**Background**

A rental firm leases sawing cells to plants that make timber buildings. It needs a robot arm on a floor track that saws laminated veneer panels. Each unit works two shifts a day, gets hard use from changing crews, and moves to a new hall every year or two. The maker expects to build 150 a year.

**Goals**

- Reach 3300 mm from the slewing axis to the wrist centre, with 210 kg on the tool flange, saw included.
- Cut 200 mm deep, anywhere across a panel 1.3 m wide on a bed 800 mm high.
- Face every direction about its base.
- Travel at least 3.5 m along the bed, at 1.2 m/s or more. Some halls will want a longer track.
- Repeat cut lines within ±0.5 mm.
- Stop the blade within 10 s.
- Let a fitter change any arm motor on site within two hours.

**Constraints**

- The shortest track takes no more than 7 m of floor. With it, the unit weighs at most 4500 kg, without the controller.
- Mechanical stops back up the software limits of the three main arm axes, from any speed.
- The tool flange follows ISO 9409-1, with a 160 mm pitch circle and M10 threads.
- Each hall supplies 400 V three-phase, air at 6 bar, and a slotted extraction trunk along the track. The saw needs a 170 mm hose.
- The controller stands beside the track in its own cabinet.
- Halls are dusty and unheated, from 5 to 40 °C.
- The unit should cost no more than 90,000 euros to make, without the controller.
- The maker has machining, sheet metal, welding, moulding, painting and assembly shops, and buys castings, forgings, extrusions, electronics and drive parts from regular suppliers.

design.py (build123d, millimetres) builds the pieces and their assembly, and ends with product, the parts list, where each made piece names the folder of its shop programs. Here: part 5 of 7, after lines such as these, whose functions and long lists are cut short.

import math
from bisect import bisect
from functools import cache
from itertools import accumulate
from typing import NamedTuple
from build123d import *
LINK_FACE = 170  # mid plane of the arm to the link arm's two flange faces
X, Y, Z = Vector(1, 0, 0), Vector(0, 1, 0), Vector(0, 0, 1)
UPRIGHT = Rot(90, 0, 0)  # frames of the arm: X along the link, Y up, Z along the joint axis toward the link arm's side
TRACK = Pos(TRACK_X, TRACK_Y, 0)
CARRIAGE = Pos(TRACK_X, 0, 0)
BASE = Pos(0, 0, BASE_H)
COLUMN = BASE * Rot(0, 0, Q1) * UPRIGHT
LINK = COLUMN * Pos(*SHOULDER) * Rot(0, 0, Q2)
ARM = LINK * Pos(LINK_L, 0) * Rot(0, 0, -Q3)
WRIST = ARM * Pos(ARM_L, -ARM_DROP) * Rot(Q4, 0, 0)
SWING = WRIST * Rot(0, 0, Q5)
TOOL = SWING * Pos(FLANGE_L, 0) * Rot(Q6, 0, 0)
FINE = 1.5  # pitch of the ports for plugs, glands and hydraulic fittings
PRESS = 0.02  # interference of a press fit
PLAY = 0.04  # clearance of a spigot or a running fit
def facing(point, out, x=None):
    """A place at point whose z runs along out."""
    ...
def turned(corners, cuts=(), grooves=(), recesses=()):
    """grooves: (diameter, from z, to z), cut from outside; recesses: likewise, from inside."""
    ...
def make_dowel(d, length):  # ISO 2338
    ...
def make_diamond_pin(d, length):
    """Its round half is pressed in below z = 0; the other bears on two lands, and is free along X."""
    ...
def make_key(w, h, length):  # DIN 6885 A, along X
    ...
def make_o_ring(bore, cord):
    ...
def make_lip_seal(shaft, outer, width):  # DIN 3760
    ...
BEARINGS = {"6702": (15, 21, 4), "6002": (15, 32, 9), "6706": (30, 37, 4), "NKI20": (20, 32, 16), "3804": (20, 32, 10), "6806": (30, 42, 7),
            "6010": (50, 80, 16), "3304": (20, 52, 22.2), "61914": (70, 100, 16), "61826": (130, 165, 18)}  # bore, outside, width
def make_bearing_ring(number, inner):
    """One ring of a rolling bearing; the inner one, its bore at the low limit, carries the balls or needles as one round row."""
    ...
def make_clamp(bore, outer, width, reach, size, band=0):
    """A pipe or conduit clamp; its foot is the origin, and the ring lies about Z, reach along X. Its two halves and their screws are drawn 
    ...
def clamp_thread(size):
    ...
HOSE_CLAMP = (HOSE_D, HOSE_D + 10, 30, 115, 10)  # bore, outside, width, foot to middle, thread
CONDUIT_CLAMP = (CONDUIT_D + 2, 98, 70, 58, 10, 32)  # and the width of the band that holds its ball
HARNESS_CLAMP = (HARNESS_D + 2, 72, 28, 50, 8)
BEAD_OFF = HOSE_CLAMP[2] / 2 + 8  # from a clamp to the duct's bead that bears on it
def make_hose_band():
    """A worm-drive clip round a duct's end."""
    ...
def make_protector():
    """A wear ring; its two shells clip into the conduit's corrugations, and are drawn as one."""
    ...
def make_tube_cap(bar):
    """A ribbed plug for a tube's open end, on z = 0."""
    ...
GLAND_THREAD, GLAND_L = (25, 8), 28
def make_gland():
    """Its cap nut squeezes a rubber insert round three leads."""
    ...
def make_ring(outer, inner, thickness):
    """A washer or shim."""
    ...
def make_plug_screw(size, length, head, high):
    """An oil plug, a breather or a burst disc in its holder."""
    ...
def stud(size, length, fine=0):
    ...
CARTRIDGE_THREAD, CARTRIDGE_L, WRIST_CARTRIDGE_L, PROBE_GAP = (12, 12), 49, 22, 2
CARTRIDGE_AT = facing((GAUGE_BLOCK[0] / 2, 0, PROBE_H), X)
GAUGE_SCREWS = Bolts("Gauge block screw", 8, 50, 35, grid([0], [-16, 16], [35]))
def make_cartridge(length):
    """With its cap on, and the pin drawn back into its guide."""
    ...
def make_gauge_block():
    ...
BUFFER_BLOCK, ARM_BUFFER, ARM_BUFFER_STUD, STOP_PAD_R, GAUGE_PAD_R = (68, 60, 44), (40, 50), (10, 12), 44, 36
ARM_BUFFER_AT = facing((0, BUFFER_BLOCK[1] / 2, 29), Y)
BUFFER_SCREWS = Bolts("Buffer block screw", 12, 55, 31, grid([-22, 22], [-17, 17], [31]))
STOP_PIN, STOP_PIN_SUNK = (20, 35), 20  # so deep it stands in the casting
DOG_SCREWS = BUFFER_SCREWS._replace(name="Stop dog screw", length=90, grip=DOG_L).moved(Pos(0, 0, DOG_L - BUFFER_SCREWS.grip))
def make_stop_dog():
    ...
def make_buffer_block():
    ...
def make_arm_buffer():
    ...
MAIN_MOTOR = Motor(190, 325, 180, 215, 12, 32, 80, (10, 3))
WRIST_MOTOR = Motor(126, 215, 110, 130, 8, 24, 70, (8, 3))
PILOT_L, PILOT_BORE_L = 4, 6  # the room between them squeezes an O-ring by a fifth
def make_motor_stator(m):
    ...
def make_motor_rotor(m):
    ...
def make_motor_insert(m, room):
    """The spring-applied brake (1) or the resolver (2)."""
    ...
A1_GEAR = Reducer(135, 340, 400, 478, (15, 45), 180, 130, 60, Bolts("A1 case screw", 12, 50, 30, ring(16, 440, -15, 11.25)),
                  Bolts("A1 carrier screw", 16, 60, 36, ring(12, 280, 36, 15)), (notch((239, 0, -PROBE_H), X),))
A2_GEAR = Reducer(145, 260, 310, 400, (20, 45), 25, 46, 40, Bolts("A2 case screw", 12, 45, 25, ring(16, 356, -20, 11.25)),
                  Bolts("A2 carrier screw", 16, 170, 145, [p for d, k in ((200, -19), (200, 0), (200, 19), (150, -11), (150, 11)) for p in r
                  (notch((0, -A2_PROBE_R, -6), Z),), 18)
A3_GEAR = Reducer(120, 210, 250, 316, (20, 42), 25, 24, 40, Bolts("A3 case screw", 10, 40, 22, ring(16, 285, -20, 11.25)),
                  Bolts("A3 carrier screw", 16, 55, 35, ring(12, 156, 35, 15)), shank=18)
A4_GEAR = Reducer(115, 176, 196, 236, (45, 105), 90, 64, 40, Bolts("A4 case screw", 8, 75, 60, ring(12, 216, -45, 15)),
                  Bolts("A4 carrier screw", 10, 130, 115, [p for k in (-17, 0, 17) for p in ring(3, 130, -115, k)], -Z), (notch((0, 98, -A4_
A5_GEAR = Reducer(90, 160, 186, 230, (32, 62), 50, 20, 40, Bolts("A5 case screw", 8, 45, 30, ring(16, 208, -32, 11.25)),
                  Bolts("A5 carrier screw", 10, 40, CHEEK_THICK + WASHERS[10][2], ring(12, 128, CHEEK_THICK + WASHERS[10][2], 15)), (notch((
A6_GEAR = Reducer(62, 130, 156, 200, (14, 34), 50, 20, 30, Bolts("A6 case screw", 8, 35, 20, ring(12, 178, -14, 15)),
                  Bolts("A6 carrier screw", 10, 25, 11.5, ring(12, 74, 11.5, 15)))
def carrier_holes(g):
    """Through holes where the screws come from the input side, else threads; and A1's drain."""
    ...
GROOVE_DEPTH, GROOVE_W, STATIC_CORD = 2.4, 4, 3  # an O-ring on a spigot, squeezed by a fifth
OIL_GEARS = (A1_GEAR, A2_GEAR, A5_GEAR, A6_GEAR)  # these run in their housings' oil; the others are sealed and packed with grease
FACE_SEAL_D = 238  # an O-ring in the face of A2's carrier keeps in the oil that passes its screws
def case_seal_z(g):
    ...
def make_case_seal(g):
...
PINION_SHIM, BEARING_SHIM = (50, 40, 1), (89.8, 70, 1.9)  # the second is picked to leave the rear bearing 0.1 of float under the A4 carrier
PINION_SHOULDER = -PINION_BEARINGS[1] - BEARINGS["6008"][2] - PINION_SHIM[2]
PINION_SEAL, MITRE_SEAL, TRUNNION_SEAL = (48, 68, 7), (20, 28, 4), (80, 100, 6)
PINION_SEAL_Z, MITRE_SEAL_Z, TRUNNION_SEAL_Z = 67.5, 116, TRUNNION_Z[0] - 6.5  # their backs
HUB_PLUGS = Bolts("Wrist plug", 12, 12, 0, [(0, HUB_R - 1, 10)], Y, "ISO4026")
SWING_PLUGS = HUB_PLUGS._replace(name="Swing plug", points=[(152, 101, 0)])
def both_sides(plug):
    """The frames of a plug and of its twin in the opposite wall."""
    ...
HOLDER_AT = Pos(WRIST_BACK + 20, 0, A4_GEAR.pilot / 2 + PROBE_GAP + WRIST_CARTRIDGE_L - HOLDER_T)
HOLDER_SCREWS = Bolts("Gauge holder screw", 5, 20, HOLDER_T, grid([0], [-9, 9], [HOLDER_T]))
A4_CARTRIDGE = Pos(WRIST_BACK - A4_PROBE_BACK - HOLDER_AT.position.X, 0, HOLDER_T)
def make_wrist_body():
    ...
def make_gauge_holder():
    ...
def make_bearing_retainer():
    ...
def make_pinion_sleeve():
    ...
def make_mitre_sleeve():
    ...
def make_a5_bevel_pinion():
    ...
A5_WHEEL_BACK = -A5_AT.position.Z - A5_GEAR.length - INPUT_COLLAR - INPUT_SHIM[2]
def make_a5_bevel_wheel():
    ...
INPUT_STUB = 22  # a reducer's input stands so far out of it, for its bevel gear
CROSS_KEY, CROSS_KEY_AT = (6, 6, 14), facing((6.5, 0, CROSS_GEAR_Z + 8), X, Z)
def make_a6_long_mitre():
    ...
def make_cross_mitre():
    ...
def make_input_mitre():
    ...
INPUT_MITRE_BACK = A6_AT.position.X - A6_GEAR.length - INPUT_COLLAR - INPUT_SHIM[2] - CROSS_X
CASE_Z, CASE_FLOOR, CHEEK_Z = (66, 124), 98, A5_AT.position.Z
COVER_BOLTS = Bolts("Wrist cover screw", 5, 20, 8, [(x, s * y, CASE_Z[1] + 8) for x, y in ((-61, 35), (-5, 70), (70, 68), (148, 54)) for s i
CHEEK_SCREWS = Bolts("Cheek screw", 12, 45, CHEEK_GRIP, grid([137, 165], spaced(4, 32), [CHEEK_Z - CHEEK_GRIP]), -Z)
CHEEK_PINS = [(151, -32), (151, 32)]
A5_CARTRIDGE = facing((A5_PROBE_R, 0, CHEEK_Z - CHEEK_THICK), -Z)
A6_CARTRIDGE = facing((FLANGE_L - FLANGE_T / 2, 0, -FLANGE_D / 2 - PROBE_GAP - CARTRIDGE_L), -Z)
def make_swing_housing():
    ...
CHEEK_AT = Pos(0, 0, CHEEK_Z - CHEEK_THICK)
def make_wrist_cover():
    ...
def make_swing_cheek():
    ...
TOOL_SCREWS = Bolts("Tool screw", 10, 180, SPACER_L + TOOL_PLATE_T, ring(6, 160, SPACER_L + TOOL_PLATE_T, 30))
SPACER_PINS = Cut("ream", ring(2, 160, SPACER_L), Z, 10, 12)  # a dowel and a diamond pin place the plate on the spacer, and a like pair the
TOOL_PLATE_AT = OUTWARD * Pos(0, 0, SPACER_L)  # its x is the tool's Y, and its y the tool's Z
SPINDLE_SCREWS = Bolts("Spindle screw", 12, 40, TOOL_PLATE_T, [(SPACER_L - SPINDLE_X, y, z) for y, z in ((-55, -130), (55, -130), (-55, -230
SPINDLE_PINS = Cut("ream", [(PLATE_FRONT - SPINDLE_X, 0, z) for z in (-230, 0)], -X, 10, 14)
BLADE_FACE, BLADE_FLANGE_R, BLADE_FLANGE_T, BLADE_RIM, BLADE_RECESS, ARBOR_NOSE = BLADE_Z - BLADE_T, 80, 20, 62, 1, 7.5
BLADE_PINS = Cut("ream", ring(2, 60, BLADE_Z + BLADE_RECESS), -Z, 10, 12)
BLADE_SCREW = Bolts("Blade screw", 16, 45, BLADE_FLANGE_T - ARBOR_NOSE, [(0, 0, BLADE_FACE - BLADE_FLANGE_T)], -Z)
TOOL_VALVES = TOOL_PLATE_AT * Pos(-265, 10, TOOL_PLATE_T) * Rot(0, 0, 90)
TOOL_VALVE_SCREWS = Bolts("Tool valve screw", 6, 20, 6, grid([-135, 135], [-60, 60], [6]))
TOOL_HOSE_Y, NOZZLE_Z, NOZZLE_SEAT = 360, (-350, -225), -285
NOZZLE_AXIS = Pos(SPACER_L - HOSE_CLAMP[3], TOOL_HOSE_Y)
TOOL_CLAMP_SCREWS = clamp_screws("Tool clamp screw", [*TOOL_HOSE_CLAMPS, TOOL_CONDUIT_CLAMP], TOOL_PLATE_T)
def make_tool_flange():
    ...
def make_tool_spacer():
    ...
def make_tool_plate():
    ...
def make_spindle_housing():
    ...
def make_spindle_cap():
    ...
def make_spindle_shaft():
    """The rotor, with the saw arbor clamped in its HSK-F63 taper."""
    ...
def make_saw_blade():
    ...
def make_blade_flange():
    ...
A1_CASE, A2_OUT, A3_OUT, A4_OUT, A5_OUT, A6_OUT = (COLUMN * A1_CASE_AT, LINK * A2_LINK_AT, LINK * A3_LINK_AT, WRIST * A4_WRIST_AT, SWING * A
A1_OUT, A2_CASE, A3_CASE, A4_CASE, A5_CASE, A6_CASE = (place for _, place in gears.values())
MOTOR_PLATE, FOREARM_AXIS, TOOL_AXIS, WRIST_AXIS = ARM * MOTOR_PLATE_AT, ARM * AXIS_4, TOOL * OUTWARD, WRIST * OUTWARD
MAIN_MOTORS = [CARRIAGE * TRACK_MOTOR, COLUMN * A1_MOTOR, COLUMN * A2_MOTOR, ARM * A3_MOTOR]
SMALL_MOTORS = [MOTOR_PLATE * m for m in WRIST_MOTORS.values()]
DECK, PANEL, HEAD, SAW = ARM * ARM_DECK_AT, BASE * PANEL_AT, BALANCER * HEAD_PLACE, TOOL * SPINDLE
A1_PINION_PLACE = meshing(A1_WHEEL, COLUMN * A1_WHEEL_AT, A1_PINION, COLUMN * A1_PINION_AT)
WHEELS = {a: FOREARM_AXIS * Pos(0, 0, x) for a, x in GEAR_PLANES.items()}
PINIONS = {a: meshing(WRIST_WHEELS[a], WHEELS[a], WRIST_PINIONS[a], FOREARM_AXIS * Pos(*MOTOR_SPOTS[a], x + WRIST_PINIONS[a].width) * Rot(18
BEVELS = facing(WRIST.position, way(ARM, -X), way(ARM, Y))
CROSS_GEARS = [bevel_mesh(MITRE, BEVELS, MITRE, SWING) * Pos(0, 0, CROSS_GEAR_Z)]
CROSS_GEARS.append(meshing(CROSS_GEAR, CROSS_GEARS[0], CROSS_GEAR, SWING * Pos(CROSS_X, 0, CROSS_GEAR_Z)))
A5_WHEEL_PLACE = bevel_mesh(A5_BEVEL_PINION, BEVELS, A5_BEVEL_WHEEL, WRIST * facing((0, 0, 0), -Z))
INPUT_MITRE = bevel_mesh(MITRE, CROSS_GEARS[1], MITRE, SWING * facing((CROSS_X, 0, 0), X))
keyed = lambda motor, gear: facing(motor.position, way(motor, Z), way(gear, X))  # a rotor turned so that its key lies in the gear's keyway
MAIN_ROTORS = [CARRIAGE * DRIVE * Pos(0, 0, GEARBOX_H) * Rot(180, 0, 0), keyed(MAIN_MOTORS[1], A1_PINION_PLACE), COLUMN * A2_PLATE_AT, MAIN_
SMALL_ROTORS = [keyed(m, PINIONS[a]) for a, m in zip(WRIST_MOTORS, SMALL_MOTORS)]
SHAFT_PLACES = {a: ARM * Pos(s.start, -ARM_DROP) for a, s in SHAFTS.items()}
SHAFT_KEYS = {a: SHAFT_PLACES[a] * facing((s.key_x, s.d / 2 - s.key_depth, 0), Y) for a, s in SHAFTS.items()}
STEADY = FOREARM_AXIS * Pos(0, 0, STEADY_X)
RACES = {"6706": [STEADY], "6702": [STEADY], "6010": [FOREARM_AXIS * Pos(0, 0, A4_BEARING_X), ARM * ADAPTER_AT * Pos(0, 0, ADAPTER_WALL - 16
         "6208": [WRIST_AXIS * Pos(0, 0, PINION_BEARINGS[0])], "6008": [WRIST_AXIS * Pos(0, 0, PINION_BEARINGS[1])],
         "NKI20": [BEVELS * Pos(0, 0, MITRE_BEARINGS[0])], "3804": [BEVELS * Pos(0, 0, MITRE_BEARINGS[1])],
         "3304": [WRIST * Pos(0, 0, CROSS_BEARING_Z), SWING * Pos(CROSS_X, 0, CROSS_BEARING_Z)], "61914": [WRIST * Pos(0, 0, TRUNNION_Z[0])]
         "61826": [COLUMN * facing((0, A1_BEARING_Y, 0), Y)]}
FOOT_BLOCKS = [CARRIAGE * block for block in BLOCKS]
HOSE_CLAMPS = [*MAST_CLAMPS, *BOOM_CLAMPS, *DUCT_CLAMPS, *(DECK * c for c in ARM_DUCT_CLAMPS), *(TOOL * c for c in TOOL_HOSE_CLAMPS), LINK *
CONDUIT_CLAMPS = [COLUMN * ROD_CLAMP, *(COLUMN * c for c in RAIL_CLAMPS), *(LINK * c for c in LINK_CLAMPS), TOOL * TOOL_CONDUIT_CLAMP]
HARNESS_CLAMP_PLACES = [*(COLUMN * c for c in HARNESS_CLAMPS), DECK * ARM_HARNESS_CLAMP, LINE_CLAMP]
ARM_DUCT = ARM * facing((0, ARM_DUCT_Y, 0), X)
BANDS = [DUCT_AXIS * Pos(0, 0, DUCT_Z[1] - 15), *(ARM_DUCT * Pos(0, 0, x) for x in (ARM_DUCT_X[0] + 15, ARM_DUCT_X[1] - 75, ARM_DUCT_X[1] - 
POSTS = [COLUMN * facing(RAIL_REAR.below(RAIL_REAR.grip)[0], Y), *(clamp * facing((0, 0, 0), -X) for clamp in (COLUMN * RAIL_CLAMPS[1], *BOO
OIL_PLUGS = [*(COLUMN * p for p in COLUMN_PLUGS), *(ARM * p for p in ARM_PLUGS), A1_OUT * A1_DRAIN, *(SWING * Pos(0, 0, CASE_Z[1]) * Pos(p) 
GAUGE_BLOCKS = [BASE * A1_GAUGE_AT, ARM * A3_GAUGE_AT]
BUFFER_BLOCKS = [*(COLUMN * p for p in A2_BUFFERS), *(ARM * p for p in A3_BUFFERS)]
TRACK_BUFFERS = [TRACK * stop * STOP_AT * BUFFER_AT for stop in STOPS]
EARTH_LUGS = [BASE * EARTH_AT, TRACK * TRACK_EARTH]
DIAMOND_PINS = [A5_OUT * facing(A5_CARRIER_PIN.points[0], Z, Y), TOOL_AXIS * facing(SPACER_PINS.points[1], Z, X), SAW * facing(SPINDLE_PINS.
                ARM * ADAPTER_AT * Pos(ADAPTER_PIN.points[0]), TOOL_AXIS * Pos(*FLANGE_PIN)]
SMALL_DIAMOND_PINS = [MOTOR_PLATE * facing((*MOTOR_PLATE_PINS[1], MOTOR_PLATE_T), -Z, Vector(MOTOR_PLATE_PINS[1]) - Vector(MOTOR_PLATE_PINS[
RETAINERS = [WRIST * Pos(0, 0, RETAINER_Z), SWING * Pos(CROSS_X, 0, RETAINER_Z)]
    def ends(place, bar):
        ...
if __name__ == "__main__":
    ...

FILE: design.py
    CAPS = {"Frame cap": [end for place in OUTRIGGERS for end in ends(place, OUTRIGGER)], "Boom cap": [*ends(HEAD_AT, MAST_HEAD), ends(BOOM_AT, BOOM)[1]],
            "Rod cap": [ends(COLUMN * ROD_AT, ROD)[1], ends(LINE_TUBE_AT, LINE_POST)[1]]}

    def each(places, piece):
        return [place * piece for place in places]

    def main_bearings(g, *cases):
        return each([case * Pos(0, 0, g.levels()[k][1]) for case in cases for k in (0, 2)], make_main_bearing(g))

    def races(number, inner):
        return each(RACES[number], make_bearing_ring(number, inner))

    def steady_rings(axis):
        grooves = steady_grooves(axis)
        return each([STEADY * Pos(0, 0, (z0 + z1) / 2) for _, z0, z1 in grooves], make_o_ring(grooves[0][0], STEADY_CORDS[axis][0]))

    def pins(frame, holes):
        """The places of dowels that stand half in these holes."""
        return [frame * facing(p, holes.out) * Pos(0, 0, -12) for p in holes.points]

    assembly = Compound(children=[
        *each([TRACK * Pos(0, y) for y in SLEEPER_YS], make_sleeper()),  # Sleeper
        *each([TRACK * rail * Pos(0, 0, SLEEPER_T + 50) * ALONG for rail in RAILS], make_track_beam()),  # Track beam
        *each([TRACK * rail * SEAT_AT for rail in RAILS], make_rail_seat()),  # Rail seat
        TRACK * LEDGE_AT * make_rack_ledge(),  # Rack ledge-1
        *each([TRACK * Pos(0, y) * UPRIGHT for y in SLEEPER_YS], make_cover_bow()),  # Cover bow
        *each([TRACK * trough for trough in TROUGHS], make_cable_trough()),  # Cable trough
        *each([TRACK * CHAIN_ANCHOR, CARRIAGE * CHAIN_DRIVER], make_chain_end()),  # Energy chain end
        *ANCHOR_SCREWS.copies(TRACK),  # Chain anchor screw
        *CHAIN_SCREWS.copies(CARRIAGE * CHAIN_DRIVER),  # Chain screw
        *each([TRACK * rail for rail in RAILS], make_bed(-RAIL_W / 2 - 3, RAIL_W / 2 + 3, RAIL_Z, RAIL_SCREWS)),  # Rail bed
        TRACK * make_bed(RACK_X, RACK_X + RACK_W, RACK_Z, RACK_SCREWS),  # Rack bed-1
        *each([TRACK * rail for rail in RAILS], make_rail()),  # Profile rail
        *RAIL_SCREWS.copies(*[TRACK * rail for rail in RAILS]),  # Rail screw
        *each([TRACK * rail * Pos(x, y, RAIL_Z + RAIL_H) for rail in RAILS for x, y, _ in RAIL_SCREWS.points], make_rail_cap()),  # Rail cap
        TRACK * make_rack(),  # Rack-1
        *RACK_SCREWS.copies(TRACK),  # Rack screw
        *each([TRACK * cover * UPRIGHT for cover in RACK_COVERS], make_rack_cover()),  # Rack cover
        *RACK_COVER_SCREWS.copies(*[TRACK * cover for cover in RACK_COVERS]),  # Rack cover screw
        *each([TRACK * cover * UPRIGHT for cover in COVERS], make_track_cover()),  # Track cover
        *COVER_SCREWS.copies(*[TRACK * cover for cover in COVERS]),  # Cover screw
        *each([TRACK * stop * STOP_AT for stop in STOPS], make_stop_block()),  # Stop block
        *STOP_SCREWS.copies(*[TRACK * stop for stop in STOPS]),  # Stop screw
        *each(TRACK_BUFFERS, make_buffer()),  # Track buffer
        *each([place * Pos(0, 0, -STOP_SIZE[1] - BUFFER_NUT[1]) for place in TRACK_BUFFERS], make_ring(BUFFER_NUT[0], BUFFER_D, BUFFER_NUT[1])),  # Buffer nut
        *each([CARRIAGE * side * FOOT_AT for side in SIDES], make_carriage_foot()),  # Carriage foot
        *each([CARRIAGE * side * facing((CARRIAGE_W / 2 - CHEEK_T, 0, FOOT_TOP), X) for side in SIDES], make_carriage_cheek()),  # Carriage cheek
        *each([CARRIAGE * side * Pos(0, APRON_T - CARRIAGE_L / 2, FOOT_TOP) * UPRIGHT for side in SIDES], make_carriage_apron()),  # Carriage apron
        *each([CARRIAGE * side * Pos(0, BULKHEAD_T / 2 - BULKHEAD_Y, FOOT_TOP) * UPRIGHT for side in SIDES], make_carriage_bulkhead()),  # Carriage bulkhead
        CARRIAGE * Pos(0, 0, DECK_TOP - DECK_T) * make_carriage_deck(),  # Carriage deck-1
        CARRIAGE * DRIVE * make_drive_plate(),  # Drive plate-1
        CARRIAGE * DRIVE * SLIDE_AT * make_gearbox_slide(),  # Gearbox slide-1
        *SLIDE_SCREWS.copies(CARRIAGE * DRIVE),  # Slide screw
        *JACK_SCREW.copies(CARRIAGE * DRIVE),  # Jack screw
        CARRIAGE * CHAIN_ARM_AT * make_chain_arm(),  # Chain arm-1
        *each(WALLS, make_pedestal_wall()),  # Pedestal wall
        SIDE_AT * make_pedestal_side(),  # Pedestal side-1
        PEDESTAL * UPRIGHT * make_pedestal_nose(),  # Pedestal nose-1
        RIB_AT * make_pedestal_rib(),  # Pedestal rib-1
        PLATFORM_AT * make_platform(),  # Platform-1
        Pos(0, 0, PLATFORM_TOP) * make_mounting_plate(),  # Mounting plate-1
        *each(FOOT_BLOCKS, make_guide_block()),  # Guide block
        *BLOCK_SCREWS.copies(*FOOT_BLOCKS),  # Block screw
        CARRIAGE * DRIVE * make_gearbox_case(),  # Track gearbox case-1
        CARRIAGE * DRIVE * make_gearbox_input(),  # Track gearbox input-1
        CARRIAGE * DRIVE * make_gearbox_output(),  # Track gearbox output-1
        CARRIAGE * DRIVE * make_track_pinion(),  # Track pinion-1
        CARRIAGE * DRIVE * Pos(*PINION_SCREW.points[0]) * make_ring(*PINION_WASHER),  # Pinion washer-1
        *PINION_SCREW.copies(CARRIAGE * DRIVE),  # Pinion screw
        *GEARBOX_SCREWS.copies(CARRIAGE * DRIVE),  # Gearbox screw
        *each(MAIN_MOTORS, make_motor_stator(MAIN_MOTOR)),  # Main motor stator
        *each(MAIN_ROTORS, make_motor_rotor(MAIN_MOTOR)),  # Main motor rotor
        *each(MAIN_MOTORS, make_motor_insert(MAIN_MOTOR, 1)),  # Main motor brake
        *each(MAIN_MOTORS, make_motor_insert(MAIN_MOTOR, 2)),  # Main motor resolver
        *TRACK_MOTOR_SCREWS.copies(MAIN_MOTORS[0]),  # Track motor screw
        CABINET * make_cabinet(),  # Cabinet-1
        *CABINET_SCREWS.copies(CABINET),  # Cabinet screw
        FUSE_BOX * make_fuse_box(),  # Fuse box-1
        FUSE_BOX * make_fuse_box_flap(),  # Fuse box flap-1
        *FUSE_BOX_SCREWS.copies(FUSE_BOX),  # Fuse box screw
        *each(OUTRIGGERS, make_outrigger()),  # Outrigger
        CLEAT * make_cable_cleat(),  # Cable cleat-1
        *CLEAT_SCREWS.copies(CLEAT),  # Cleat screw
        *each(STRUTS, make_outrigger_strut()),  # Outrigger strut
        *each([*PADS, LINE_POST_AT], make_bolting_pad()),  # Bolting pad
        *PAD_SCREWS.copies(*PADS, LINE_POST_AT),  # Pad screw
        TIE_AT * make_outrigger_tie(),  # Outrigger tie-1
        HANGER_AT * make_duct_hanger(),  # Duct hanger-1
        MAST_AT * make_mast(),  # Mast-1
        Pos(MAST_X + FRAME / 2, FRAME_Y, FRAME_Z + FRAME / 2 + MAST_BRACE_RUN) * UPRIGHT * Rot(0, 0, -45) * make_mast_brace(),  # Mast brace-1
        HEAD_AT * make_mast_head(),  # Mast head-1
        BOOM_AT * make_boom(),  # Boom-1
        LINE_TUBE_AT * make_line_post(),  # Line post-1
        *LINE_SCREW.copies(),  # Line clamp screw
        COLUMN * ROD_AT * make_conduit_rod(),  # Conduit rod-1
        *ROD_FOOT_SCREWS.copies(COLUMN * ROD_AT),  # Rod foot screw
        *each(CAPS["Frame cap"], make_tube_cap(OUTRIGGER)),  # Frame cap
        *each(CAPS["Boom cap"], make_tube_cap(BOOM)),  # Boom cap
        *each(CAPS["Rod cap"], make_tube_cap(ROD)),  # Rod cap
        *each(HOSE_CLAMPS, make_clamp(*HOSE_CLAMP)),  # Hose clamp
        *each(CONDUIT_CLAMPS, make_clamp(*CONDUIT_CLAMP)),  # Conduit clamp
        *each(HARNESS_CLAMP_PLACES, make_clamp(*HARNESS_CLAMP)),  # Harness clamp
        ARM * PROTECTOR_AT * make_protector(),  # Conduit protector-1
        *MAST_SCREWS.copies(),  # Mast clamp screw
        *BOOM_SCREWS.copies(),  # Boom clamp screw
        *TIE_SCREW.copies(),  # Tie clamp screw
        *HANGER_SCREW.copies(),  # Hanger clamp screw
        *ROD_SCREW.copies(COLUMN),  # Rod clamp screw
        DUCT_AXIS * make_duct(*DUCT_Z, [FRAME_Z + BEAD_OFF, FRAME_Z + 80]),  # Down duct-1
        DUCT_AXIS * Pos(0, 0, DUCT_Z[0]) * make_duct_shoe(),  # Duct shoe-1
        BASE * make_base_frame(),  # Base frame-1
        *FOOT_BOLTS.copies(BASE),  # Base bolt
        BASE * Pos(*BASE_PINS[0], -24) * make_dowel(20, 50),  # Base pin-1
        BASE * facing(BASE_PINS[1], Z, Vector(BASE_PINS[0])) * make_diamond_pin(20, 50),  # Base diamond pin-1
        *each(EARTH_LUGS, make_earth_lug()),  # Earth lug
        *EARTH_SCREW.copies(*EARTH_LUGS),  # Earth screw
        *FLANK_PLUG.copies(BASE * FLANK_AT),  # Flank plug
        BASE * TOWER_LID_AT * make_tower_lid(),  # Tower lid-1

        *TOWER_SCREWS.copies(BASE * TOWER_LID_AT),  # Tower screw
        PANEL * make_connector_panel(),  # Connector panel-1
        *PANEL_SCREWS.copies(PANEL),  # Panel screw
        *each([PANEL * s for s in SOCKETS], make_connector()),  # Base connector
        *SOCKET_SCREWS.copies(*[PANEL * s for s in SOCKETS]),  # Socket screw
        *each(GAUGE_BLOCKS, make_gauge_block()),  # Gauge block
        *GAUGE_SCREWS.copies(*GAUGE_BLOCKS),  # Gauge block screw
        *each([*(block * CARTRIDGE_AT for block in GAUGE_BLOCKS), LINK * A2_CARTRIDGE, SWING * A6_CARTRIDGE], make_cartridge(CARTRIDGE_L)),  # Gauge cartridge
        *each([WRIST * HOLDER_AT * A4_CARTRIDGE, SWING * A5_CARTRIDGE], make_cartridge(WRIST_CARTRIDGE_L)),  # Wrist cartridge
        WRIST * HOLDER_AT * make_gauge_holder(),  # Gauge holder-1
        *HOLDER_SCREWS.copies(WRIST * HOLDER_AT),  # Gauge holder screw
        *each(BUFFER_BLOCKS, make_buffer_block()),  # Buffer block
        *BUFFER_SCREWS.copies(*BUFFER_BLOCKS),  # Buffer block screw
        *each([*(block * ARM_BUFFER_AT for block in BUFFER_BLOCKS), *(BASE * place for place in A1_BUFFERS)], make_arm_buffer()),  # Arm buffer
        *each([place * Pos(0, 0, -STOP_PIN_SUNK) for place in (*BUFFER_BLOCKS, COLUMN * DOG_AT)], make_dowel(STOP_PIN[0] + PRESS, STOP_PIN[1])),  # Stop pin
        BASE * TRAILER_AT * make_trailing_stop(),  # Trailing stop-1
        COLUMN * DOG_AT * make_stop_dog(),  # Stop dog-1
        *DOG_SCREWS.copies(COLUMN * DOG_AT),  # Stop dog screw
        *each(OIL_PLUGS, make_plug_screw(*OIL_PLUG)),  # Oil plug
        *FILLERS.copies(COLUMN),  # Filler plug
        A1_CASE * make_reducer_case(A1_GEAR),  # A1 reducer case-1
        A1_OUT * make_reducer_carrier(A1_GEAR),  # A1 reducer carrier-1
        A1_OUT * make_reducer_discs(A1_GEAR),  # A1 reducer discs-1
        *main_bearings(A1_GEAR, A1_CASE),  # A1 main bearing
        A1_CASE * make_output_seal(A1_GEAR),  # A1 output seal-1
        A1_CASE * Pos(0, 0, case_seal_z(A1_GEAR)) * make_case_seal(A1_GEAR),  # A1 case seal-1
        A1_CASE * make_a1_input(),  # A1 reducer input-1
        *A1_GEAR.case_bolts.copies(A1_CASE),  # A1 case screw
        *A1_GEAR.output_bolts.copies(A1_OUT),  # A1 carrier screw
        COLUMN * A1_WHEEL_AT * make_gear(A1_WHEEL),  # A1 centre gear-1
        A1_PINION_PLACE * make_gear(A1_PINION),  # A1 pinion-1
        *A1_PINION.lock.copies(A1_PINION_PLACE),  # A1 pinion screw
        BASE * make_cable_tube(),  # Cable tube-1
        COLUMN * facing((0, A1_SEAL_Y, 0), Y) * make_lip_seal(CABLE_TUBE_D, 110, 12),  # Cable tube seal-1
        COLUMN * make_rotating_column(),  # Rotating column-1
        *A1_MOTOR_SCREWS.copies(MAIN_MOTORS[1]),  # A1 motor screw
        *each([m * Pos(0, 0, (PILOT_L + PILOT_BORE_L) / 2) for m in MAIN_MOTORS[1:]], make_o_ring(MAIN_MOTOR.pilot - 5, 2.5)),  # Motor O-ring
        A2_CASE * make_reducer_case(A2_GEAR),  # A2 reducer case-1
        A2_OUT * make_reducer_carrier(A2_GEAR),  # A2 reducer carrier-1
        A2_OUT * make_reducer_discs(A2_GEAR),  # A2 reducer discs-1
        *main_bearings(A2_GEAR, A2_CASE),  # A2 main bearing
        A2_CASE * make_output_seal(A2_GEAR),  # A2 output seal-1
        A2_CASE * Pos(0, 0, case_seal_z(A2_GEAR)) * make_case_seal(A2_GEAR),  # A2 case seal-1
        A2_OUT * Pos(0, 0, -GROOVE_DEPTH / 2) * make_o_ring(FACE_SEAL_D - STATIC_CORD, STATIC_CORD),  # Carrier O-ring-1
        A2_CASE * make_input_gear(A2_GEAR, LINK_FACE - DRUM_Z[1] + A2_PLATE_T - 30, MAIN_MOTOR),  # A2 reducer input-1
        *A2_GEAR.case_bolts.copies(A2_CASE),  # A2 case screw
        *A2_GEAR.output_bolts.copies(A2_OUT),  # A2 carrier screw
        COLUMN * A2_PLATE_AT * make_motor_flange(),  # Motor flange-1
        COLUMN * A2_PLATE_AT * Pos(0, 0, sum(A2_PLATE_GROOVE[1:]) / 2) * make_o_ring(A2_PLATE_GROOVE[0], STATIC_CORD),  # Flange O-ring-1
        *A2_PLATE_SCREWS.copies(COLUMN * A2_PLATE_AT),  # Motor flange screw
        *A2_MOTOR_SCREWS.copies(MAIN_MOTORS[2]),  # A2 motor screw
        COLUMN * HARNESS_AT * make_harness_plate(),  # Harness plate-1
        *HARNESS_SCREWS.copies(COLUMN),  # Harness plate screw
        *HARNESS_CLAMP_SCREWS[0].copies(COLUMN),  # Harness clamp screw
        *HARNESS_CLAMP_SCREWS[1].copies(COLUMN),  # Harness post screw
        COLUMN * RDC * GLAND_AT * make_gland(),  # Cable gland-1
        COLUMN * RDC * make_resolver_box(),  # Resolver box-1
        COLUMN * RDC * facing(RDC_OUTLET, X) * make_resolver_plug(),  # Resolver plug-1
        *RDC_SCREWS.copies(COLUMN * RDC),  # Resolver box screw
        *each([COLUMN * RDC * BOARD_AT * Pos(x, y, -10) for x, y, _ in BOARD_HOLES], make_spacer()),  # Board spacer
        COLUMN * RDC * BOARD_AT * make_resolver_board(),  # Resolver board-1
        *BOARD_SCREWS.copies(COLUMN * RDC * BOARD_AT),  # Board screw
        COLUMN * RDC * Pos(0, 0, RDC_D) * make_resolver_lid(),  # Resolver lid-1
        *RDC_LID_SCREWS.copies(COLUMN * RDC),  # Resolver lid screw
        COLUMN * CONDUIT_RAIL_AT * make_conduit_rail(),  # Conduit rail-1
        *each(POSTS, make_rail_post()),  # Rail post
        *RAIL_REAR.copies(COLUMN),  # Rail post screw
        *RAIL_FRONT.copies(COLUMN),  # Rail front screw
        *RAIL_CLAMP_SCREWS[0].copies(COLUMN),  # Rear clamp screw
        *RAIL_CLAMP_SCREWS[1].copies(COLUMN),  # Front clamp screw
        LINK * make_link_arm(),  # Link arm-1
        LINK * VALVE_AT * make_valve_plate(),  # Valve plate-1
        *VALVE_SCREWS.copies(LINK),  # Valve plate screw
        LINK * AIR_BOX * make_air_box(),  # Air box-1
        *AIR_BOX_SCREWS.copies(LINK * AIR_BOX),  # Air box screw
        LINK * VALVE_ROW * make_valve_terminal(12, 32, 48, VALVE_ROW_SCREWS),  # Valve row-1
        *VALVE_ROW_SCREWS.copies(LINK * VALVE_ROW),  # Valve row screw
        *LINK_CLAMP_SCREWS.copies(LINK),  # Link clamp screw
        *LINK_HOSE_SCREW.copies(LINK),  # Link hose screw
        BALANCER * make_rear_eye(),  # Rear eye-1
        BALANCER * BREATHER_AT * make_plug_screw(*BREATHER),  # Breather-1
        BALANCER * make_bush(PIVOT_D, PIVOT_D + 10, REAR_BUSH_L),  # Rear bush-1
        BALANCER * BARREL_FLANGE_AT * make_barrel_flange(),  # Barrel flange-1
        *BARREL_SCREWS.copies(BALANCER),  # Barrel screw
        BALANCER * BARREL_FLANGE_AT * make_barrel(),  # Balancer barrel-1
        HEAD * Pos(0, 0, -HEAD_FLANGE_T) * make_head_flange(),  # Head flange-1
        BALANCER * BARREL_FLANGE_AT * Pos(0, 0, sum(BARREL_GROOVE[1:]) / 2) * make_o_ring(BARREL_GROOVE[0], BALANCER_CORD),  # Barrel O-ring-1
        HEAD * make_cylinder_head(),  # Cylinder head-1
        *HEAD_SCREWS.copies(HEAD),  # Head screw
        HEAD * facing((0, 0, ROD_SEAL_Z + ROD_SEAL[2]), -Z) * make_lip_seal(*ROD_SEAL),  # Rod seal-1
        HEAD * Pos(0, 0, HEAD_L) * make_rod_guide(),  # Rod guide-1
        HEAD * Pos(0, 0, HEAD_L + GUIDE_COLLAR[1] - WIPER[2]) * make_lip_seal(*WIPER),  # Rod wiper-1
        HEAD * BURST_DISC_AT * make_plug_screw(*BURST_DISC),  # Burst disc-1
        HEAD * facing((HEAD_TOP, 0, GALLERY_Z), X) * make_filling_valve(),  # Filling valve-1
        *each([HEAD * facing((VESSEL_X, y, 0), -Z) for y in VESSEL_YS], make_accumulator()),  # Gas accumulator
        HEAD * facing((VESSEL_X, HEAD_TOP, GALLERY_Z), Y) * make_pressure_gauge(),  # Pressure gauge-1
        ROD_EYE * Pos(ROD_START, 0) * make_piston_rod(),  # Piston rod-1
        ROD_EYE * PISTON_AT * make_piston(),  # Piston-1
        ROD_EYE * PISTON_AT * Pos(0, 0, PISTON_GROOVE[1]) * make_piston_ring(PISTON_GROOVE, BORE_D + 1.4),  # Piston seal-1
        *each([ROD_EYE * PISTON_AT * Pos(0, 0, z) for _, z, _ in GUIDE_GROOVES], make_piston_ring(GUIDE_GROOVES[0], BORE_D - 2 * PLAY, 2)),  # Guide ring
        ROD_EYE * PISTON_AT * Pos(0, 0, sum(PISTON_ROD_GROOVE[1:]) / 2) * make_o_ring(PISTON_ROD_GROOVE[0] - 2 * BALANCER_CORD, BALANCER_CORD),  # Piston O-ring-1
        *PISTON_SCREW.copies(ROD_EYE),  # Piston screw
        ROD_EYE * facing((ROD_STUD_IN_EYE - ROD_EYE_L, 0, 0), X) * turned([(0, 0), (10, 0), (10, -ROD_STUD_L), (0, -ROD_STUD_L)]),  # Rod stud-1
        ROD_EYE * make_rod_eye(),  # Rod eye-1
        ROD_EYE * make_bush(HORN_PIN_D, HORN_PIN_D + 7, ROD_BUSH_L),  # Rod bush-1
        ROD_EYE * facing((BELLOWS_X, 0, 0), X) * make_bellows(),  # Bellows-1
        COLUMN * PIVOT_AT * make_pivot_pin(),  # Pivot pin-1
        *PIVOT_LOCK.copies(COLUMN),  # Pivot set screw
        COLUMN * PIVOT_AT * Pos(0, 0, PIVOT_TOP) * make_pivot_cap(),  # Pivot cap-1
        *PIVOT_SCREW.copies(COLUMN * PIVOT_AT),  # Pivot screw
        LINK * Pos(*HORN, HORN_TOP) * make_horn_pin(),  # Horn pin-1
        LINK * KEEPER_AT * make_pin_keeper(),  # Pin keeper-1
        *KEEPER_SCREWS.copies(LINK * KEEPER_AT),  # Keeper screw
        *HORN_PIN_SCREW.copies(LINK * KEEPER_AT),  # Horn pin screw
        ARM * make_forearm(),  # Forearm-1
        A3_CASE * make_reducer_case(A3_GEAR),  # A3 reducer case-1
        A3_OUT * make_reducer_carrier(A3_GEAR),  # A3 reducer carrier-1
        A3_OUT * make_reducer_discs(A3_GEAR),  # A3 reducer discs-1
        *main_bearings(A3_GEAR, A3_CASE),  # A3 main bearing
        A3_CASE * make_output_seal(A3_GEAR),  # A3 output seal-1
        A3_CASE * make_input_gear(A3_GEAR, LINK_FACE - A3_MOTOR_Z - 30, MAIN_MOTOR),  # A3 reducer input-1
        *A3_GEAR.case_bolts.copies(A3_CASE),  # A3 case screw
        *A3_GEAR.output_bolts.copies(A3_OUT),  # A3 carrier screw
        *A3_MOTOR_SCREWS.copies(MAIN_MOTORS[3]),  # A3 motor screw
        MOTOR_PLATE * make_motor_plate(),  # Motor plate-1
        *MOTOR_PLATE_SCREWS.copies(MOTOR_PLATE),  # Motor plate screw
        *each([MOTOR_PLATE * Pos(*MOTOR_PLATE_PINS[0], 8), SWING * Pos(*CHEEK_PINS[0], CHEEK_Z - 10)], make_dowel(8, 20)),  # Dowel
        *each(SMALL_MOTORS, make_motor_stator(WRIST_MOTOR)),  # Wrist motor stator
        *each(SMALL_ROTORS, make_motor_rotor(WRIST_MOTOR)),  # Wrist motor rotor
        *each(SMALL_MOTORS, make_motor_insert(WRIST_MOTOR, 1)),  # Wrist motor brake
        *each(SMALL_MOTORS, make_motor_insert(WRIST_MOTOR, 2)),  # Wrist motor resolver
        *WRIST_MOTOR_SCREWS.copies(*SMALL_MOTORS),  # Wrist motor screw
        PINIONS["A4"] * make_gear(WRIST_PINIONS["A4"]),  # A4 pinion-1
        PINIONS["A5"] * make_gear(WRIST_PINIONS["A5"]),  # A5 pinion-1
        PINIONS["A6"] * make_gear(WRIST_PINIONS["A6"]),  # A6 pinion-1
        *WRIST_PINIONS["A4"].lock.copies(*PINIONS.values()),  # Wrist pinion screw
        WHEELS["A4"] * make_gear(WRIST_WHEELS["A4"]),  # A4 wheel-1
        WHEELS["A5"] * make_gear(WRIST_WHEELS["A5"]),  # A5 wheel-1
        WHEELS["A6"] * make_gear(WRIST_WHEELS["A6"]),  # A6 wheel-1
        SHAFT_PLACES["A4"] * make_drive_shaft(SHAFTS["A4"]),  # A4 shaft-1
        SHAFT_PLACES["A5"] * make_drive_shaft(SHAFTS["A5"]),  # A5 shaft-1
        SHAFT_PLACES["A6"] * make_drive_shaft(SHAFTS["A6"]),  # A6 shaft-1
        STEADY * make_steady("A5"),  # A5 steady-1
        STEADY * make_steady("A6"),  # A6 steady-1
        *steady_rings("A5"),  # A5 steady O-ring
        *steady_rings("A6"),  # A6 steady O-ring
        FOREARM_AXIS * facing((0, 0, A4_SEAL_X + SHAFT_SEALS["A4"][2]), -Z) * make_lip_seal(*SHAFT_SEALS["A4"]),  # A4 shaft seal-1
        WHEELS["A4"] * facing((0, 0, SHAFTS["A4"].seat[1]), -Z) * make_lip_seal(*SHAFT_SEALS["A5"]),  # A5 shaft seal-1
        FOREARM_AXIS * facing((0, 0, SHAFTS["A5"].start + SHAFT_SEALS["A6"][2]), -Z) * make_lip_seal(*SHAFT_SEALS["A6"]),  # A6 shaft seal-1
        WHEELS["A6"] * Pos(0, 0, -THRUST_WASHER[2]) * make_ring(*THRUST_WASHER),  # Thrust washer-1
        *each([SHAFT_KEYS["A4"], SHAFT_KEYS["A5"]], make_key(*SHAFTS["A4"].key)),  # Wide key
        SHAFT_KEYS["A6"] * make_key(*SHAFTS["A6"].key),  # Narrow key-1
        *races("6706", True),  # Bearing 6706 inner
        *races("6706", False),  # Bearing 6706 outer
        *races("6702", True),  # Bearing 6702 inner
        *races("6702", False),  # Bearing 6702 outer
        *races("6010", True),  # Bearing 6010 inner
        *races("6010", False),  # Bearing 6010 outer
        *races("6806", True),  # Bearing 6806 inner
        *races("6806", False),  # Bearing 6806 outer
        *races("6002", True),  # Bearing 6002 inner
        *races("6002", False),  # Bearing 6002 outer
        *races("6208", True),  # Bearing 6208 inner
        *races("6208", False),  # Bearing 6208 outer
        *races("6008", True),  # Bearing 6008 inner
        *races("6008", False),  # Bearing 6008 outer
        *races("NKI20", True),  # Bearing NKI20 inner
        *races("NKI20", False),  # Bearing NKI20 outer
        *races("3804", True),  # Bearing 3804 inner
        *races("3804", False),  # Bearing 3804 outer
        *races("3304", True),  # Bearing 3304 inner
        *races("3304", False),  # Bearing 3304 outer
        *races("61914", True),  # Bearing 61914 inner
        *races("61914", False),  # Bearing 61914 outer
        *races("61826", True),  # Bearing 61826 inner
        *races("61826", False),  # Bearing 61826 outer
        ARM * ADAPTER_AT * make_wrist_adapter(),  # Wrist adapter-1
        *ADAPTER_SCREWS.copies(ARM * ADAPTER_AT),  # Adapter screw
        *[*ADAPTER_SCREWS.washers(ARM * ADAPTER_AT), *CHEEK_SCREWS.washers(SWING)],  # Hard washer
        A4_CASE * make_reducer_case(A4_GEAR),  # A4 reducer case-1
        A4_OUT * make_reducer_carrier(A4_GEAR),  # A4 reducer carrier-1
        A4_OUT * make_reducer_discs(A4_GEAR),  # A4 reducer discs-1
        *main_bearings(A4_GEAR, A4_CASE),  # A4 main bearing
        A4_CASE * make_output_seal(A4_GEAR),  # A4 output seal-1
        A4_CASE * make_a4_input(),  # A4 reducer input-1

        *A4_GEAR.case_bolts.copies(A4_CASE),  # A4 case screw
        *A4_GEAR.output_bolts.copies(A4_OUT),  # A4 carrier screw
        DECK * make_arm_deck(),  # Arm deck-1
        *ARM_DECK_SCREWS.copies(ARM),  # Arm deck screw
        DECK * RETRACTOR * make_retractor(),  # Conduit retractor-1
        *RETRACTOR_SCREWS.copies(DECK * RETRACTOR),  # Retractor screw
        DECK * HOOD_AT * make_retractor_hood(),  # Retractor hood-1
        *HOOD_SCREWS.copies(DECK),  # Hood screw
        *ARM_DUCT_SCREWS.copies(DECK),  # Duct clamp screw
        ARM_DUCT * make_duct(*ARM_DUCT_X, [ARM_DUCT_SEATS[0] + BEAD_OFF, ARM_DUCT_SEATS[1] - BEAD_OFF]),  # Arm duct-1
        *ARM_HARNESS_SCREW.copies(DECK),  # Arm harness screw
        DECK * SPLITTER * make_splitter(),  # Harness splitter-1
        *SPLITTER_SCREWS.copies(DECK * SPLITTER),  # Splitter screw
        WRIST * make_wrist_body(),  # Wrist body-1
        BEVELS * make_a5_bevel_pinion(),  # A5 bevel pinion-1
        WRIST_AXIS * make_pinion_sleeve(),  # Pinion sleeve-1
        BEVELS * Pos(0, 0, PINION_SHOULDER) * make_ring(*PINION_SHIM),  # Pinion shim-1
        WRIST_AXIS * Pos(0, 0, PINION_BEARINGS[0] - BEARING_SHIM[2]) * make_ring(*BEARING_SHIM),  # Bearing shim-1
        *each([A5_WHEEL_PLACE * Pos(0, 0, A5_WHEEL_BACK), INPUT_MITRE * Pos(0, 0, INPUT_MITRE_BACK)], make_ring(*INPUT_SHIM)),  # Wheel shim
        BEVELS * make_mitre_sleeve(),  # Mitre sleeve-1
        BEVELS * facing((0, 0, PINION_SEAL_Z), -Z) * make_lip_seal(*PINION_SEAL),  # Pinion seal-1
        BEVELS * facing((0, 0, MITRE_SEAL_Z), -Z) * make_lip_seal(*MITRE_SEAL),  # Mitre seal-1
        SWING * Pos(0, 0, TRUNNION_SEAL_Z) * make_lip_seal(*TRUNNION_SEAL),  # Trunnion seal-1
        *HUB_PLUGS.copies(*[WRIST * side for side in both_sides(HUB_PLUGS)]),  # Wrist plug
        *SWING_PLUGS.copies(*[SWING * side for side in both_sides(SWING_PLUGS)]),  # Swing plug
        *each(RETAINERS, make_bearing_retainer()),  # Bearing retainer
        *RETAINER_SCREWS.copies(*RETAINERS),  # Retainer screw
        A5_WHEEL_PLACE * make_a5_bevel_wheel(),  # A5 bevel wheel-1
        BEVELS * make_a6_long_mitre(),  # A6 long mitre-1
        CROSS_GEARS[0] * Pos(0, 0, -CROSS_GEAR_Z) * make_cross_mitre(),  # A6 rear mitre-1
        CROSS_GEARS[1] * Pos(0, 0, -CROSS_GEAR_Z) * make_cross_mitre(),  # A6 front mitre-1
        INPUT_MITRE * make_input_mitre(),  # A6 input mitre-1
        *each(CROSS_GEARS, make_gear(CROSS_GEAR)),  # Cross gear
        *each([gear * Pos(0, 0, -CROSS_GEAR_Z) * CROSS_KEY_AT for gear in CROSS_GEARS], make_key(*CROSS_KEY)),  # Cross key
        A5_CASE * make_reducer_case(A5_GEAR),  # A5 reducer case-1
        A5_OUT * make_reducer_carrier(A5_GEAR),  # A5 reducer carrier-1
        A5_OUT * make_reducer_discs(A5_GEAR),  # A5 reducer discs-1
        *main_bearings(A5_GEAR, A5_CASE),  # A5 main bearing
        A5_CASE * make_output_seal(A5_GEAR),  # A5 output seal-1
        A5_CASE * Pos(0, 0, case_seal_z(A5_GEAR)) * make_case_seal(A5_GEAR),  # A5 case seal-1
        keyed(A5_CASE, A5_WHEEL_PLACE) * make_input_gear(A5_GEAR, A5_GEAR.length + INPUT_STUB),  # A5 reducer input-1
        A6_CASE * make_reducer_case(A6_GEAR),  # Wrist reducer case-1
        A6_OUT * make_reducer_carrier(A6_GEAR),  # Wrist reducer carrier-1
        A6_OUT * make_reducer_discs(A6_GEAR),  # Wrist reducer discs-1
        *main_bearings(A6_GEAR, A6_CASE),  # Wrist main bearing
        A6_CASE * make_output_seal(A6_GEAR),  # Wrist output seal-1
        A6_CASE * Pos(0, 0, case_seal_z(A6_GEAR)) * make_case_seal(A6_GEAR),  # Wrist case seal-1
        keyed(A6_CASE, INPUT_MITRE) * make_input_gear(A6_GEAR, A6_GEAR.length + INPUT_STUB),  # Wrist reducer input-1
        *A5_GEAR.case_bolts.copies(A5_CASE),  # A5 case screw
        *A5_GEAR.output_bolts.copies(A5_OUT),  # A5 carrier screw
        *A5_GEAR.output_bolts.washers(A5_OUT),  # Heavy washer
        *A6_GEAR.case_bolts.copies(A6_CASE),  # A6 case screw
        *A6_GEAR.output_bolts.copies(A6_OUT),  # A6 carrier screw
        SWING * make_swing_housing(),  # Swing housing-1
        SWING * Pos(0, 0, CASE_Z[1]) * make_wrist_cover(),  # Wrist cover-1
        *COVER_BOLTS.copies(SWING),  # Wrist cover screw
        SWING * CHEEK_AT * make_swing_cheek(),  # Swing cheek-1
        *CHEEK_SCREWS.copies(SWING),  # Cheek screw
        TOOL_AXIS * make_tool_flange(),  # Tool flange-1
        TOOL_AXIS * make_tool_spacer(),  # Tool spacer-1
        *each([pins(TOOL_AXIS, SPACER_PINS)[0], pins(SAW, SPINDLE_PINS)[0]], make_dowel(10, 24)),  # Tool pin
        *each(DIAMOND_PINS, make_diamond_pin(10, 24)),  # Diamond pin
        *each(SMALL_DIAMOND_PINS, make_diamond_pin(8, 20)),  # Small diamond pin
        TOOL * TOOL_PLATE_AT * make_tool_plate(),  # Tool plate-1
        *TOOL_SCREWS.copies(TOOL_AXIS),  # Tool screw
        SAW * make_spindle_housing(),  # Spindle housing-1
        SAW * make_spindle_cap(),  # Spindle cap-1
        SAW * make_spindle_shaft(),  # Spindle shaft-1
        *SPINDLE_SCREWS.copies(SAW),  # Spindle screw
        *each(pins(SAW, BLADE_PINS), make_dowel(10, 24)),  # Blade pin
        SAW * Pos(0, 0, BLADE_FACE) * make_saw_blade(),  # Saw blade-1
        SAW * Pos(0, 0, BLADE_FACE) * make_blade_flange(),  # Blade flange-1
        *BLADE_SCREW.copies(SAW),  # Blade screw
        TOOL * TOOL_VALVES * make_valve_terminal(6, 40, 160, TOOL_VALVE_SCREWS),  # Tool valves-1
        *TOOL_VALVE_SCREWS.copies(TOOL * TOOL_VALVES),  # Tool valve screw
        *TOOL_CLAMP_SCREWS.copies(TOOL),  # Tool clamp screw
        TOOL * NOZZLE_AXIS * make_duct(*NOZZLE_Z, [NOZZLE_Z[0] + 20, NOZZLE_SEAT - BEAD_OFF]),  # Suction nozzle-1
        *each(BANDS, make_hose_band()),  # Hose band
    ])

    # ------------------------------------------------------------ pieces
    ORANGE, BLACK, GREY, PALE = "#e2571b paint", "#1d1e20 paint", "#a4a9ad paint", "#cfd0c8 paint"
    STEEL, ALLOY, GEAR_STEEL, SHAFT_STEEL = "mild steel S235", "aluminium 6061-T6", "case-hardening steel 16MnCr5", "hardened shaft steel"
    # Forearm and swing housing are A356-T6: their threads and the seats of their dowels need that temper; the shop names the alloy alone
    pieces = {}
    for material, finish, names in (
            (STEEL, GREY, "Sleeper, Track beam, Rail seat, Rack ledge, Cover bow, Cable trough, Rack cover, Outrigger, Outrigger strut, Bolting pad, Outrigger tie, Duct hanger, Mast, "
                          "Mast brace, Mast head, Boom, Line post, Conduit rod, Conduit rail, Valve plate"),
            (STEEL, ORANGE, "Carriage foot, Carriage cheek, Carriage apron, Carriage deck, Drive plate, Chain arm, Pedestal wall, Pedestal side, Pedestal nose, Platform, Gauge block, "
                            "Carriage bulkhead, Pedestal rib, Gearbox slide, Gauge holder"),
            ("structural steel S355", ORANGE, "Buffer block, Stop dog"), ("structural steel S355", "blackened steel", "Trailing stop"),
            (STEEL, BLACK, "Stop block, Mounting plate, Tower lid, Connector panel, Harness plate, Pin keeper"), (STEEL, "blackened steel", "Bearing retainer"),
            (STEEL, "#b4bfc6 paint", "Track cover"), (STEEL, PALE, "Retractor hood"),
            ("structural steel S355", BLACK, "Rear eye, Barrel flange, Head flange, Balancer barrel, Cylinder head"),
            ("ductile iron", BLACK, "Base frame"), ("ductile iron", ORANGE, "Rotating column, Link arm, Wrist body"), ("aluminium A356", ORANGE, "Forearm, Swing housing"),
            (ALLOY, ORANGE, "Motor flange, Motor plate, Wrist adapter, Wrist cover, Swing cheek"), (ALLOY, BLACK, "Resolver box, Resolver lid"),
            (ALLOY, "aluminium", "Rail post, Arm deck, Tool spacer"), (ALLOY, "#3a3b3e paint", "Tool plate"),
            (GEAR_STEEL, "steel", "A1 centre gear, A1 pinion, A4 pinion, A5 pinion, A6 pinion, A4 wheel, A5 wheel, A6 wheel, Cross gear"),
            (SHAFT_STEEL, "steel", "A4 shaft, A5 shaft, A6 shaft, Piston rod"), ("alloy steel 42CrMo4", "blackened steel", "Pivot pin, Horn pin, Rod eye, Tool flange"),
            ("steel C45", "steel", "Cable tube"), ("steel C45", "blackened steel", "Pivot cap, Blade flange, Pinion sleeve, Mitre sleeve, A5 steady, A6 steady"), ("cast iron", "cast iron", "Piston"),
            ("phosphor bronze", "bronze", "Rod guide"), ("FR4", "green", "Resolver board")):
        pieces |= {name: {"folder": name.lower().replace(" ", "_"), "material": material, "finish": finish} for name in names.split(", ")}

    def buy(sold_as, parts, threads=None):
        """parts: piece name to (finish, grams); threads: piece name to its threads."""
        for name, (finish, grams) in parts.items():
            soft = {"material": "rubber NBR"} if "rubber" in finish else {}
            pieces[name] = {"bought": sold_as, "finish": finish, "grams": grams, **soft, **({"threads": threads[name]} if name in (threads or {}) else {})}

    def tapped(*cuts):
        return [thread for cut in cuts for thread in cut.threads()]

    buy(f"profile rail size 45 x {RAIL_L}", {"Profile rail": ("steel", 59000)})
    buy("flanged ball runner block DIN 645-1 size 45 with wipers", {"Guide block": ("steel", 3000)})
    buy(f"rack set, module 4, {RAIL_L} long, with 24-tooth pinion", {"Rack": ("blackened steel", 59000), "Track pinion": ("steel", 1900)})
    buy("plastic cap for the holes of a size 45 rail", {"Rail cap": ("black plastic", 1.5)})
    buy("steel-filled epoxy chocking resin, 0.85 L", {"Rail bed": ("#4b4f52 plastic", 1400)})
    buy("steel-filled epoxy chocking resin, 0.6 L", {"Rack bed": ("#4b4f52 plastic", 1000)})
    for bed in ("Rail bed", "Rack bed"):
        pieces[bed]["material"] = "resin"
    buy(f"energy chain {CHAIN_INSIDE} x 42 inside, R{CHAIN_R}, 3.9 m, with separators and two end links with strain relief", {"Energy chain end": ("black plastic", 450)})
    buffer_thread = lambda male, z0, z1: [{"male": male, "d": BUFFER_D, "pitch": 2, "from": [0, 0, z0], "to": [0, 0, z1]}]
    buy(f"hydraulic safety buffer M64 x 2, stroke {BUFFER_STROKE}, 3 kJ", {"Track buffer": ("blackened steel", 3400)}, {"Track buffer": buffer_thread(True, 0, -STOP_SIZE[1] - BUFFER_NUT[1] - 5)})
    buy("ring nut M64 x 2", {"Buffer nut": ("blackened steel", 100)}, {"Buffer nut": buffer_thread(False, 0, BUFFER_NUT[1])})
    buy("crash buffer 40 x 50, steel crush tube with elastomer cap, 110 kN over 30 mm, 3.3 kJ, M10 stud", {"Arm buffer": (BLACK, 220)}, {"Arm buffer": stud(*ARM_BUFFER_STUD)})
    buy("cable cleat, 7 ways", {"Cable cleat": ("#bdbdb8 plastic", 200)})
    buy("washer ISO 7093 17 x 50 x 3", {"Pinion washer": ("zinc steel", 41)})
    buy("planetary gearbox size 140, 10:1, 700 N m", {"Track gearbox case": (BLACK, 12000), "Track gearbox input": ("steel", 1200), "Track gearbox output": ("steel", 4500)},
        {"Track gearbox case": tapped(*GEARBOX_THREADS), "Track gearbox output": tapped(PINION_SCREW.tap())})
    for size, rating, grams in (("Main", "5.4 kW, 26 N m rated, 75 N m peak", (17500, 6500, 2800, 200)), ("Wrist", "2.8 kW, 11 N m rated, 30 N m peak", (6500, 2200, 1000, 200))):
        buy(f"AC servo motor 400 V {rating}, 4500 rpm at most, with shaft seal, 24 V brake, resolver and temperature sensor",
            {f"{size} motor {part}": (finish, g) for part, finish, g in zip(("stator", "rotor", "brake", "resolver"), (BLACK, "steel", "blackened steel", "copper"), grams)})
    reducer_parts = {"reducer case": ORANGE, "reducer carrier": "steel", "reducer discs": "steel", "main bearing": "steel", "output seal": "black rubber", "reducer input": "steel"}
    for name, g, rating, grams in (("A1", A1_GEAR, "hollow, 55:1, 5000 N m", (39000, 63000, 15000, 2000, 60, 8700)), ("A2", A2_GEAR, "256:1, 7000 N m", (28000, 43000, 10500, 1400, 40, 900)),
                                   ("A3", A3_GEAR, "236:1, 5000 N m", (14500, 25000, 5700, 750, 30, 870)), ("A4", A4_GEAR, "hollow, 121:1, 1600 N m", (9700, 14500, 3500, 290, 18, 850)),
                                   ("A5", A5_GEAR, "89:1, 1500 N m", (6700, 10500, 2500, 270, 16, 240)), ("Wrist", A6_GEAR, "89:1, 780 N m", (3600, 4800, 1100, 150, 12, 170))):
        parts = {f"{name} {part}": (finish, weight) for (part, finish), weight in zip(reducer_parts.items(), grams)}
        buy(f"cycloidal reducer, {rating}, with main bearings, " + ("lip seal and O-ring" if g in OIL_GEARS else "sealed and packed with grease"),
            parts | ({f"{name} case seal": ("black rubber", 10)} if g in OIL_GEARS else {}), {f"{name} reducer carrier": tapped(*carrier_holes(g))} if g.output_bolts.out.Z > 0 else None)
    for number, (bore, outer, width) in BEARINGS.items():
        grams = round((outer ** 2 - bore ** 2) * width * 0.002)
        kind = "needle roller bearing NKI 20/16" if number == "NKI20" else f"ball bearing {number}-2RS"
        buy(f"{kind} {bore} x {outer} x {width}", {f"Bearing {number} inner": ("steel", grams), f"Bearing {number} outer": ("steel", grams)})
    # The bevel gears come as lapped pairs from a gear cutter, in 16MnCr5 at 60 HRC: a hob can't cut them
    buy("lapped pair of straight bevel gears, module 2, 30 and 54 teeth", {"A5 bevel pinion": ("steel", 1350), "A5 bevel wheel": ("steel", 1000)})
    buy("lapped pair of straight mitre gears, module 2, 22 teeth, with shanks", {"A6 long mitre": ("steel", 520), "A6 rear mitre": ("steel", 400)})
    buy("lapped pair of straight mitre gears, module 2, 22 teeth, one bored", {"A6 front mitre": ("steel", 400), "A6 input mitre": ("steel", 160)})
    for name, (shaft, outer, width), grams in (("Pinion seal", PINION_SEAL, 20), ("Mitre seal", MITRE_SEAL, 2), ("Trunnion seal", TRUNNION_SEAL, 22),
                                               ("A4 shaft seal", SHAFT_SEALS["A4"], 26), ("A5 shaft seal", SHAFT_SEALS["A5"], 8), ("A6 shaft seal", SHAFT_SEALS["A6"], 1)):
        buy(f"radial lip seal DIN 3760 {shaft} x {outer} x {width}", {name: ("black rubber", grams)})
    for name, size, grams in (("Pinion shim", "40 x 50 x 1", 6), ("Bearing shim", "70 x 90 x 1.9", 37), ("Wheel shim", "20 x 28 x 1", 2)):
        buy(f"shim ring DIN 988 {size}", {name: ("steel", grams)})
    buy("washer ISO 7089 13 x 24 x 2.5, 300 HV", {"Hard washer": ("blackened steel", 6)})
    buy("heavy washer DIN 7349 10.5 x 25 x 4, 300 HV", {"Heavy washer": ("blackened steel", 13)})
    buy("shim ring DIN 988 15 x 21 x 1.5", {"Thrust washer": ("steel", 2)})
    buy("crimp ring terminal 16 mm2, M8, for the earth lead", {"Earth lug": ("copper", 12)})
    buy("steel cabinet 700 x 490 x 490 with top lid, filter fan, earth bar, 32 A fuses, safety relay, standstill monitor, and spindle inverter 400 V 15 kW "
        "with bus, two-channel safe-torque-off and braking resistor", {"Cabinet": (GREY, 62000)})
    buy("distribution box IP65 400 x 300 x 120 with breakers and 24 V 10 A supply", {"Fuse box": ("#d8d6cc plastic", 5200), "Fuse box flap": ("#4b4f52 plastic", 300)})
    for name, sizes, sold_as, finish, grams in (("Hose clamp", HOSE_CLAMP, "pipe clamp 170", "zinc steel", 420), ("Conduit clamp", CONDUIT_CLAMP, "conduit ball clamp NW52", "#a32a33 plastic", 300),
                                                ("Harness clamp", HARNESS_CLAMP, "conduit clamp NW48", "#bdbdb8 plastic", 110)):
        buy(f"{sold_as}, M{sizes[4]} foot", {name: (finish, grams)}, {name: tapped(clamp_thread(sizes[4]))})
    buy("conduit protector ring NW52", {"Conduit protector": ("black plastic", 60)})
    buy("galvanised duct 170 x 690", {"Down duct": ("zinc steel", 4300)})
    buy("galvanised slot outlet 170 to 480 x 60, with clamping collar", {"Duct shoe": ("zinc steel", 3100)})
    buy("galvanised duct 170 x 850", {"Arm duct": ("zinc steel", 5300)})
    buy("worm-drive hose clip 160 to 180", {"Hose band": ("stainless steel", 60)})
    buy("suction nozzle 170 x 125", {"Suction nozzle": (BLACK, 800)})
    for name, size, grams in (("Frame cap", "60 x 60", 20), ("Boom cap", "50 x 50", 14), ("Rod cap", "35", 5)):
        buy(f"ribbed tube plug {size}", {name: ("black plastic", grams)})
    buy("cable gland M25 x 1.5, IP68, with strain relief and an insert for leads of 5, 7 and 7", {"Cable gland": ("#6f7377 plastic", 22)}, {"Cable gland": stud(*GLAND_THREAD, FINE)})
    buy("heavy-duty connector size 24B, keyed, 500 V 35 A", {"Base connector": ("#6f7377 paint", 900)})
    for name, length, grams in (("Gauge cartridge", CARTRIDGE_L, 60), ("Wrist cartridge", WRIST_CARTRIDGE_L, 50)):
        buy(f"gauge cartridge M12 x {length} for zeroing, pin stroke 8", {name: ("steel", grams)}, {name: stud(*CARTRIDGE_THREAD)})
    buy("round connector IP67, 32 poles, keyed, M20 x 1.5 socket", {"Resolver plug": ("zinc steel", 110)}, {"Resolver plug": stud(*RDC_PLUG_THREAD, FINE)})
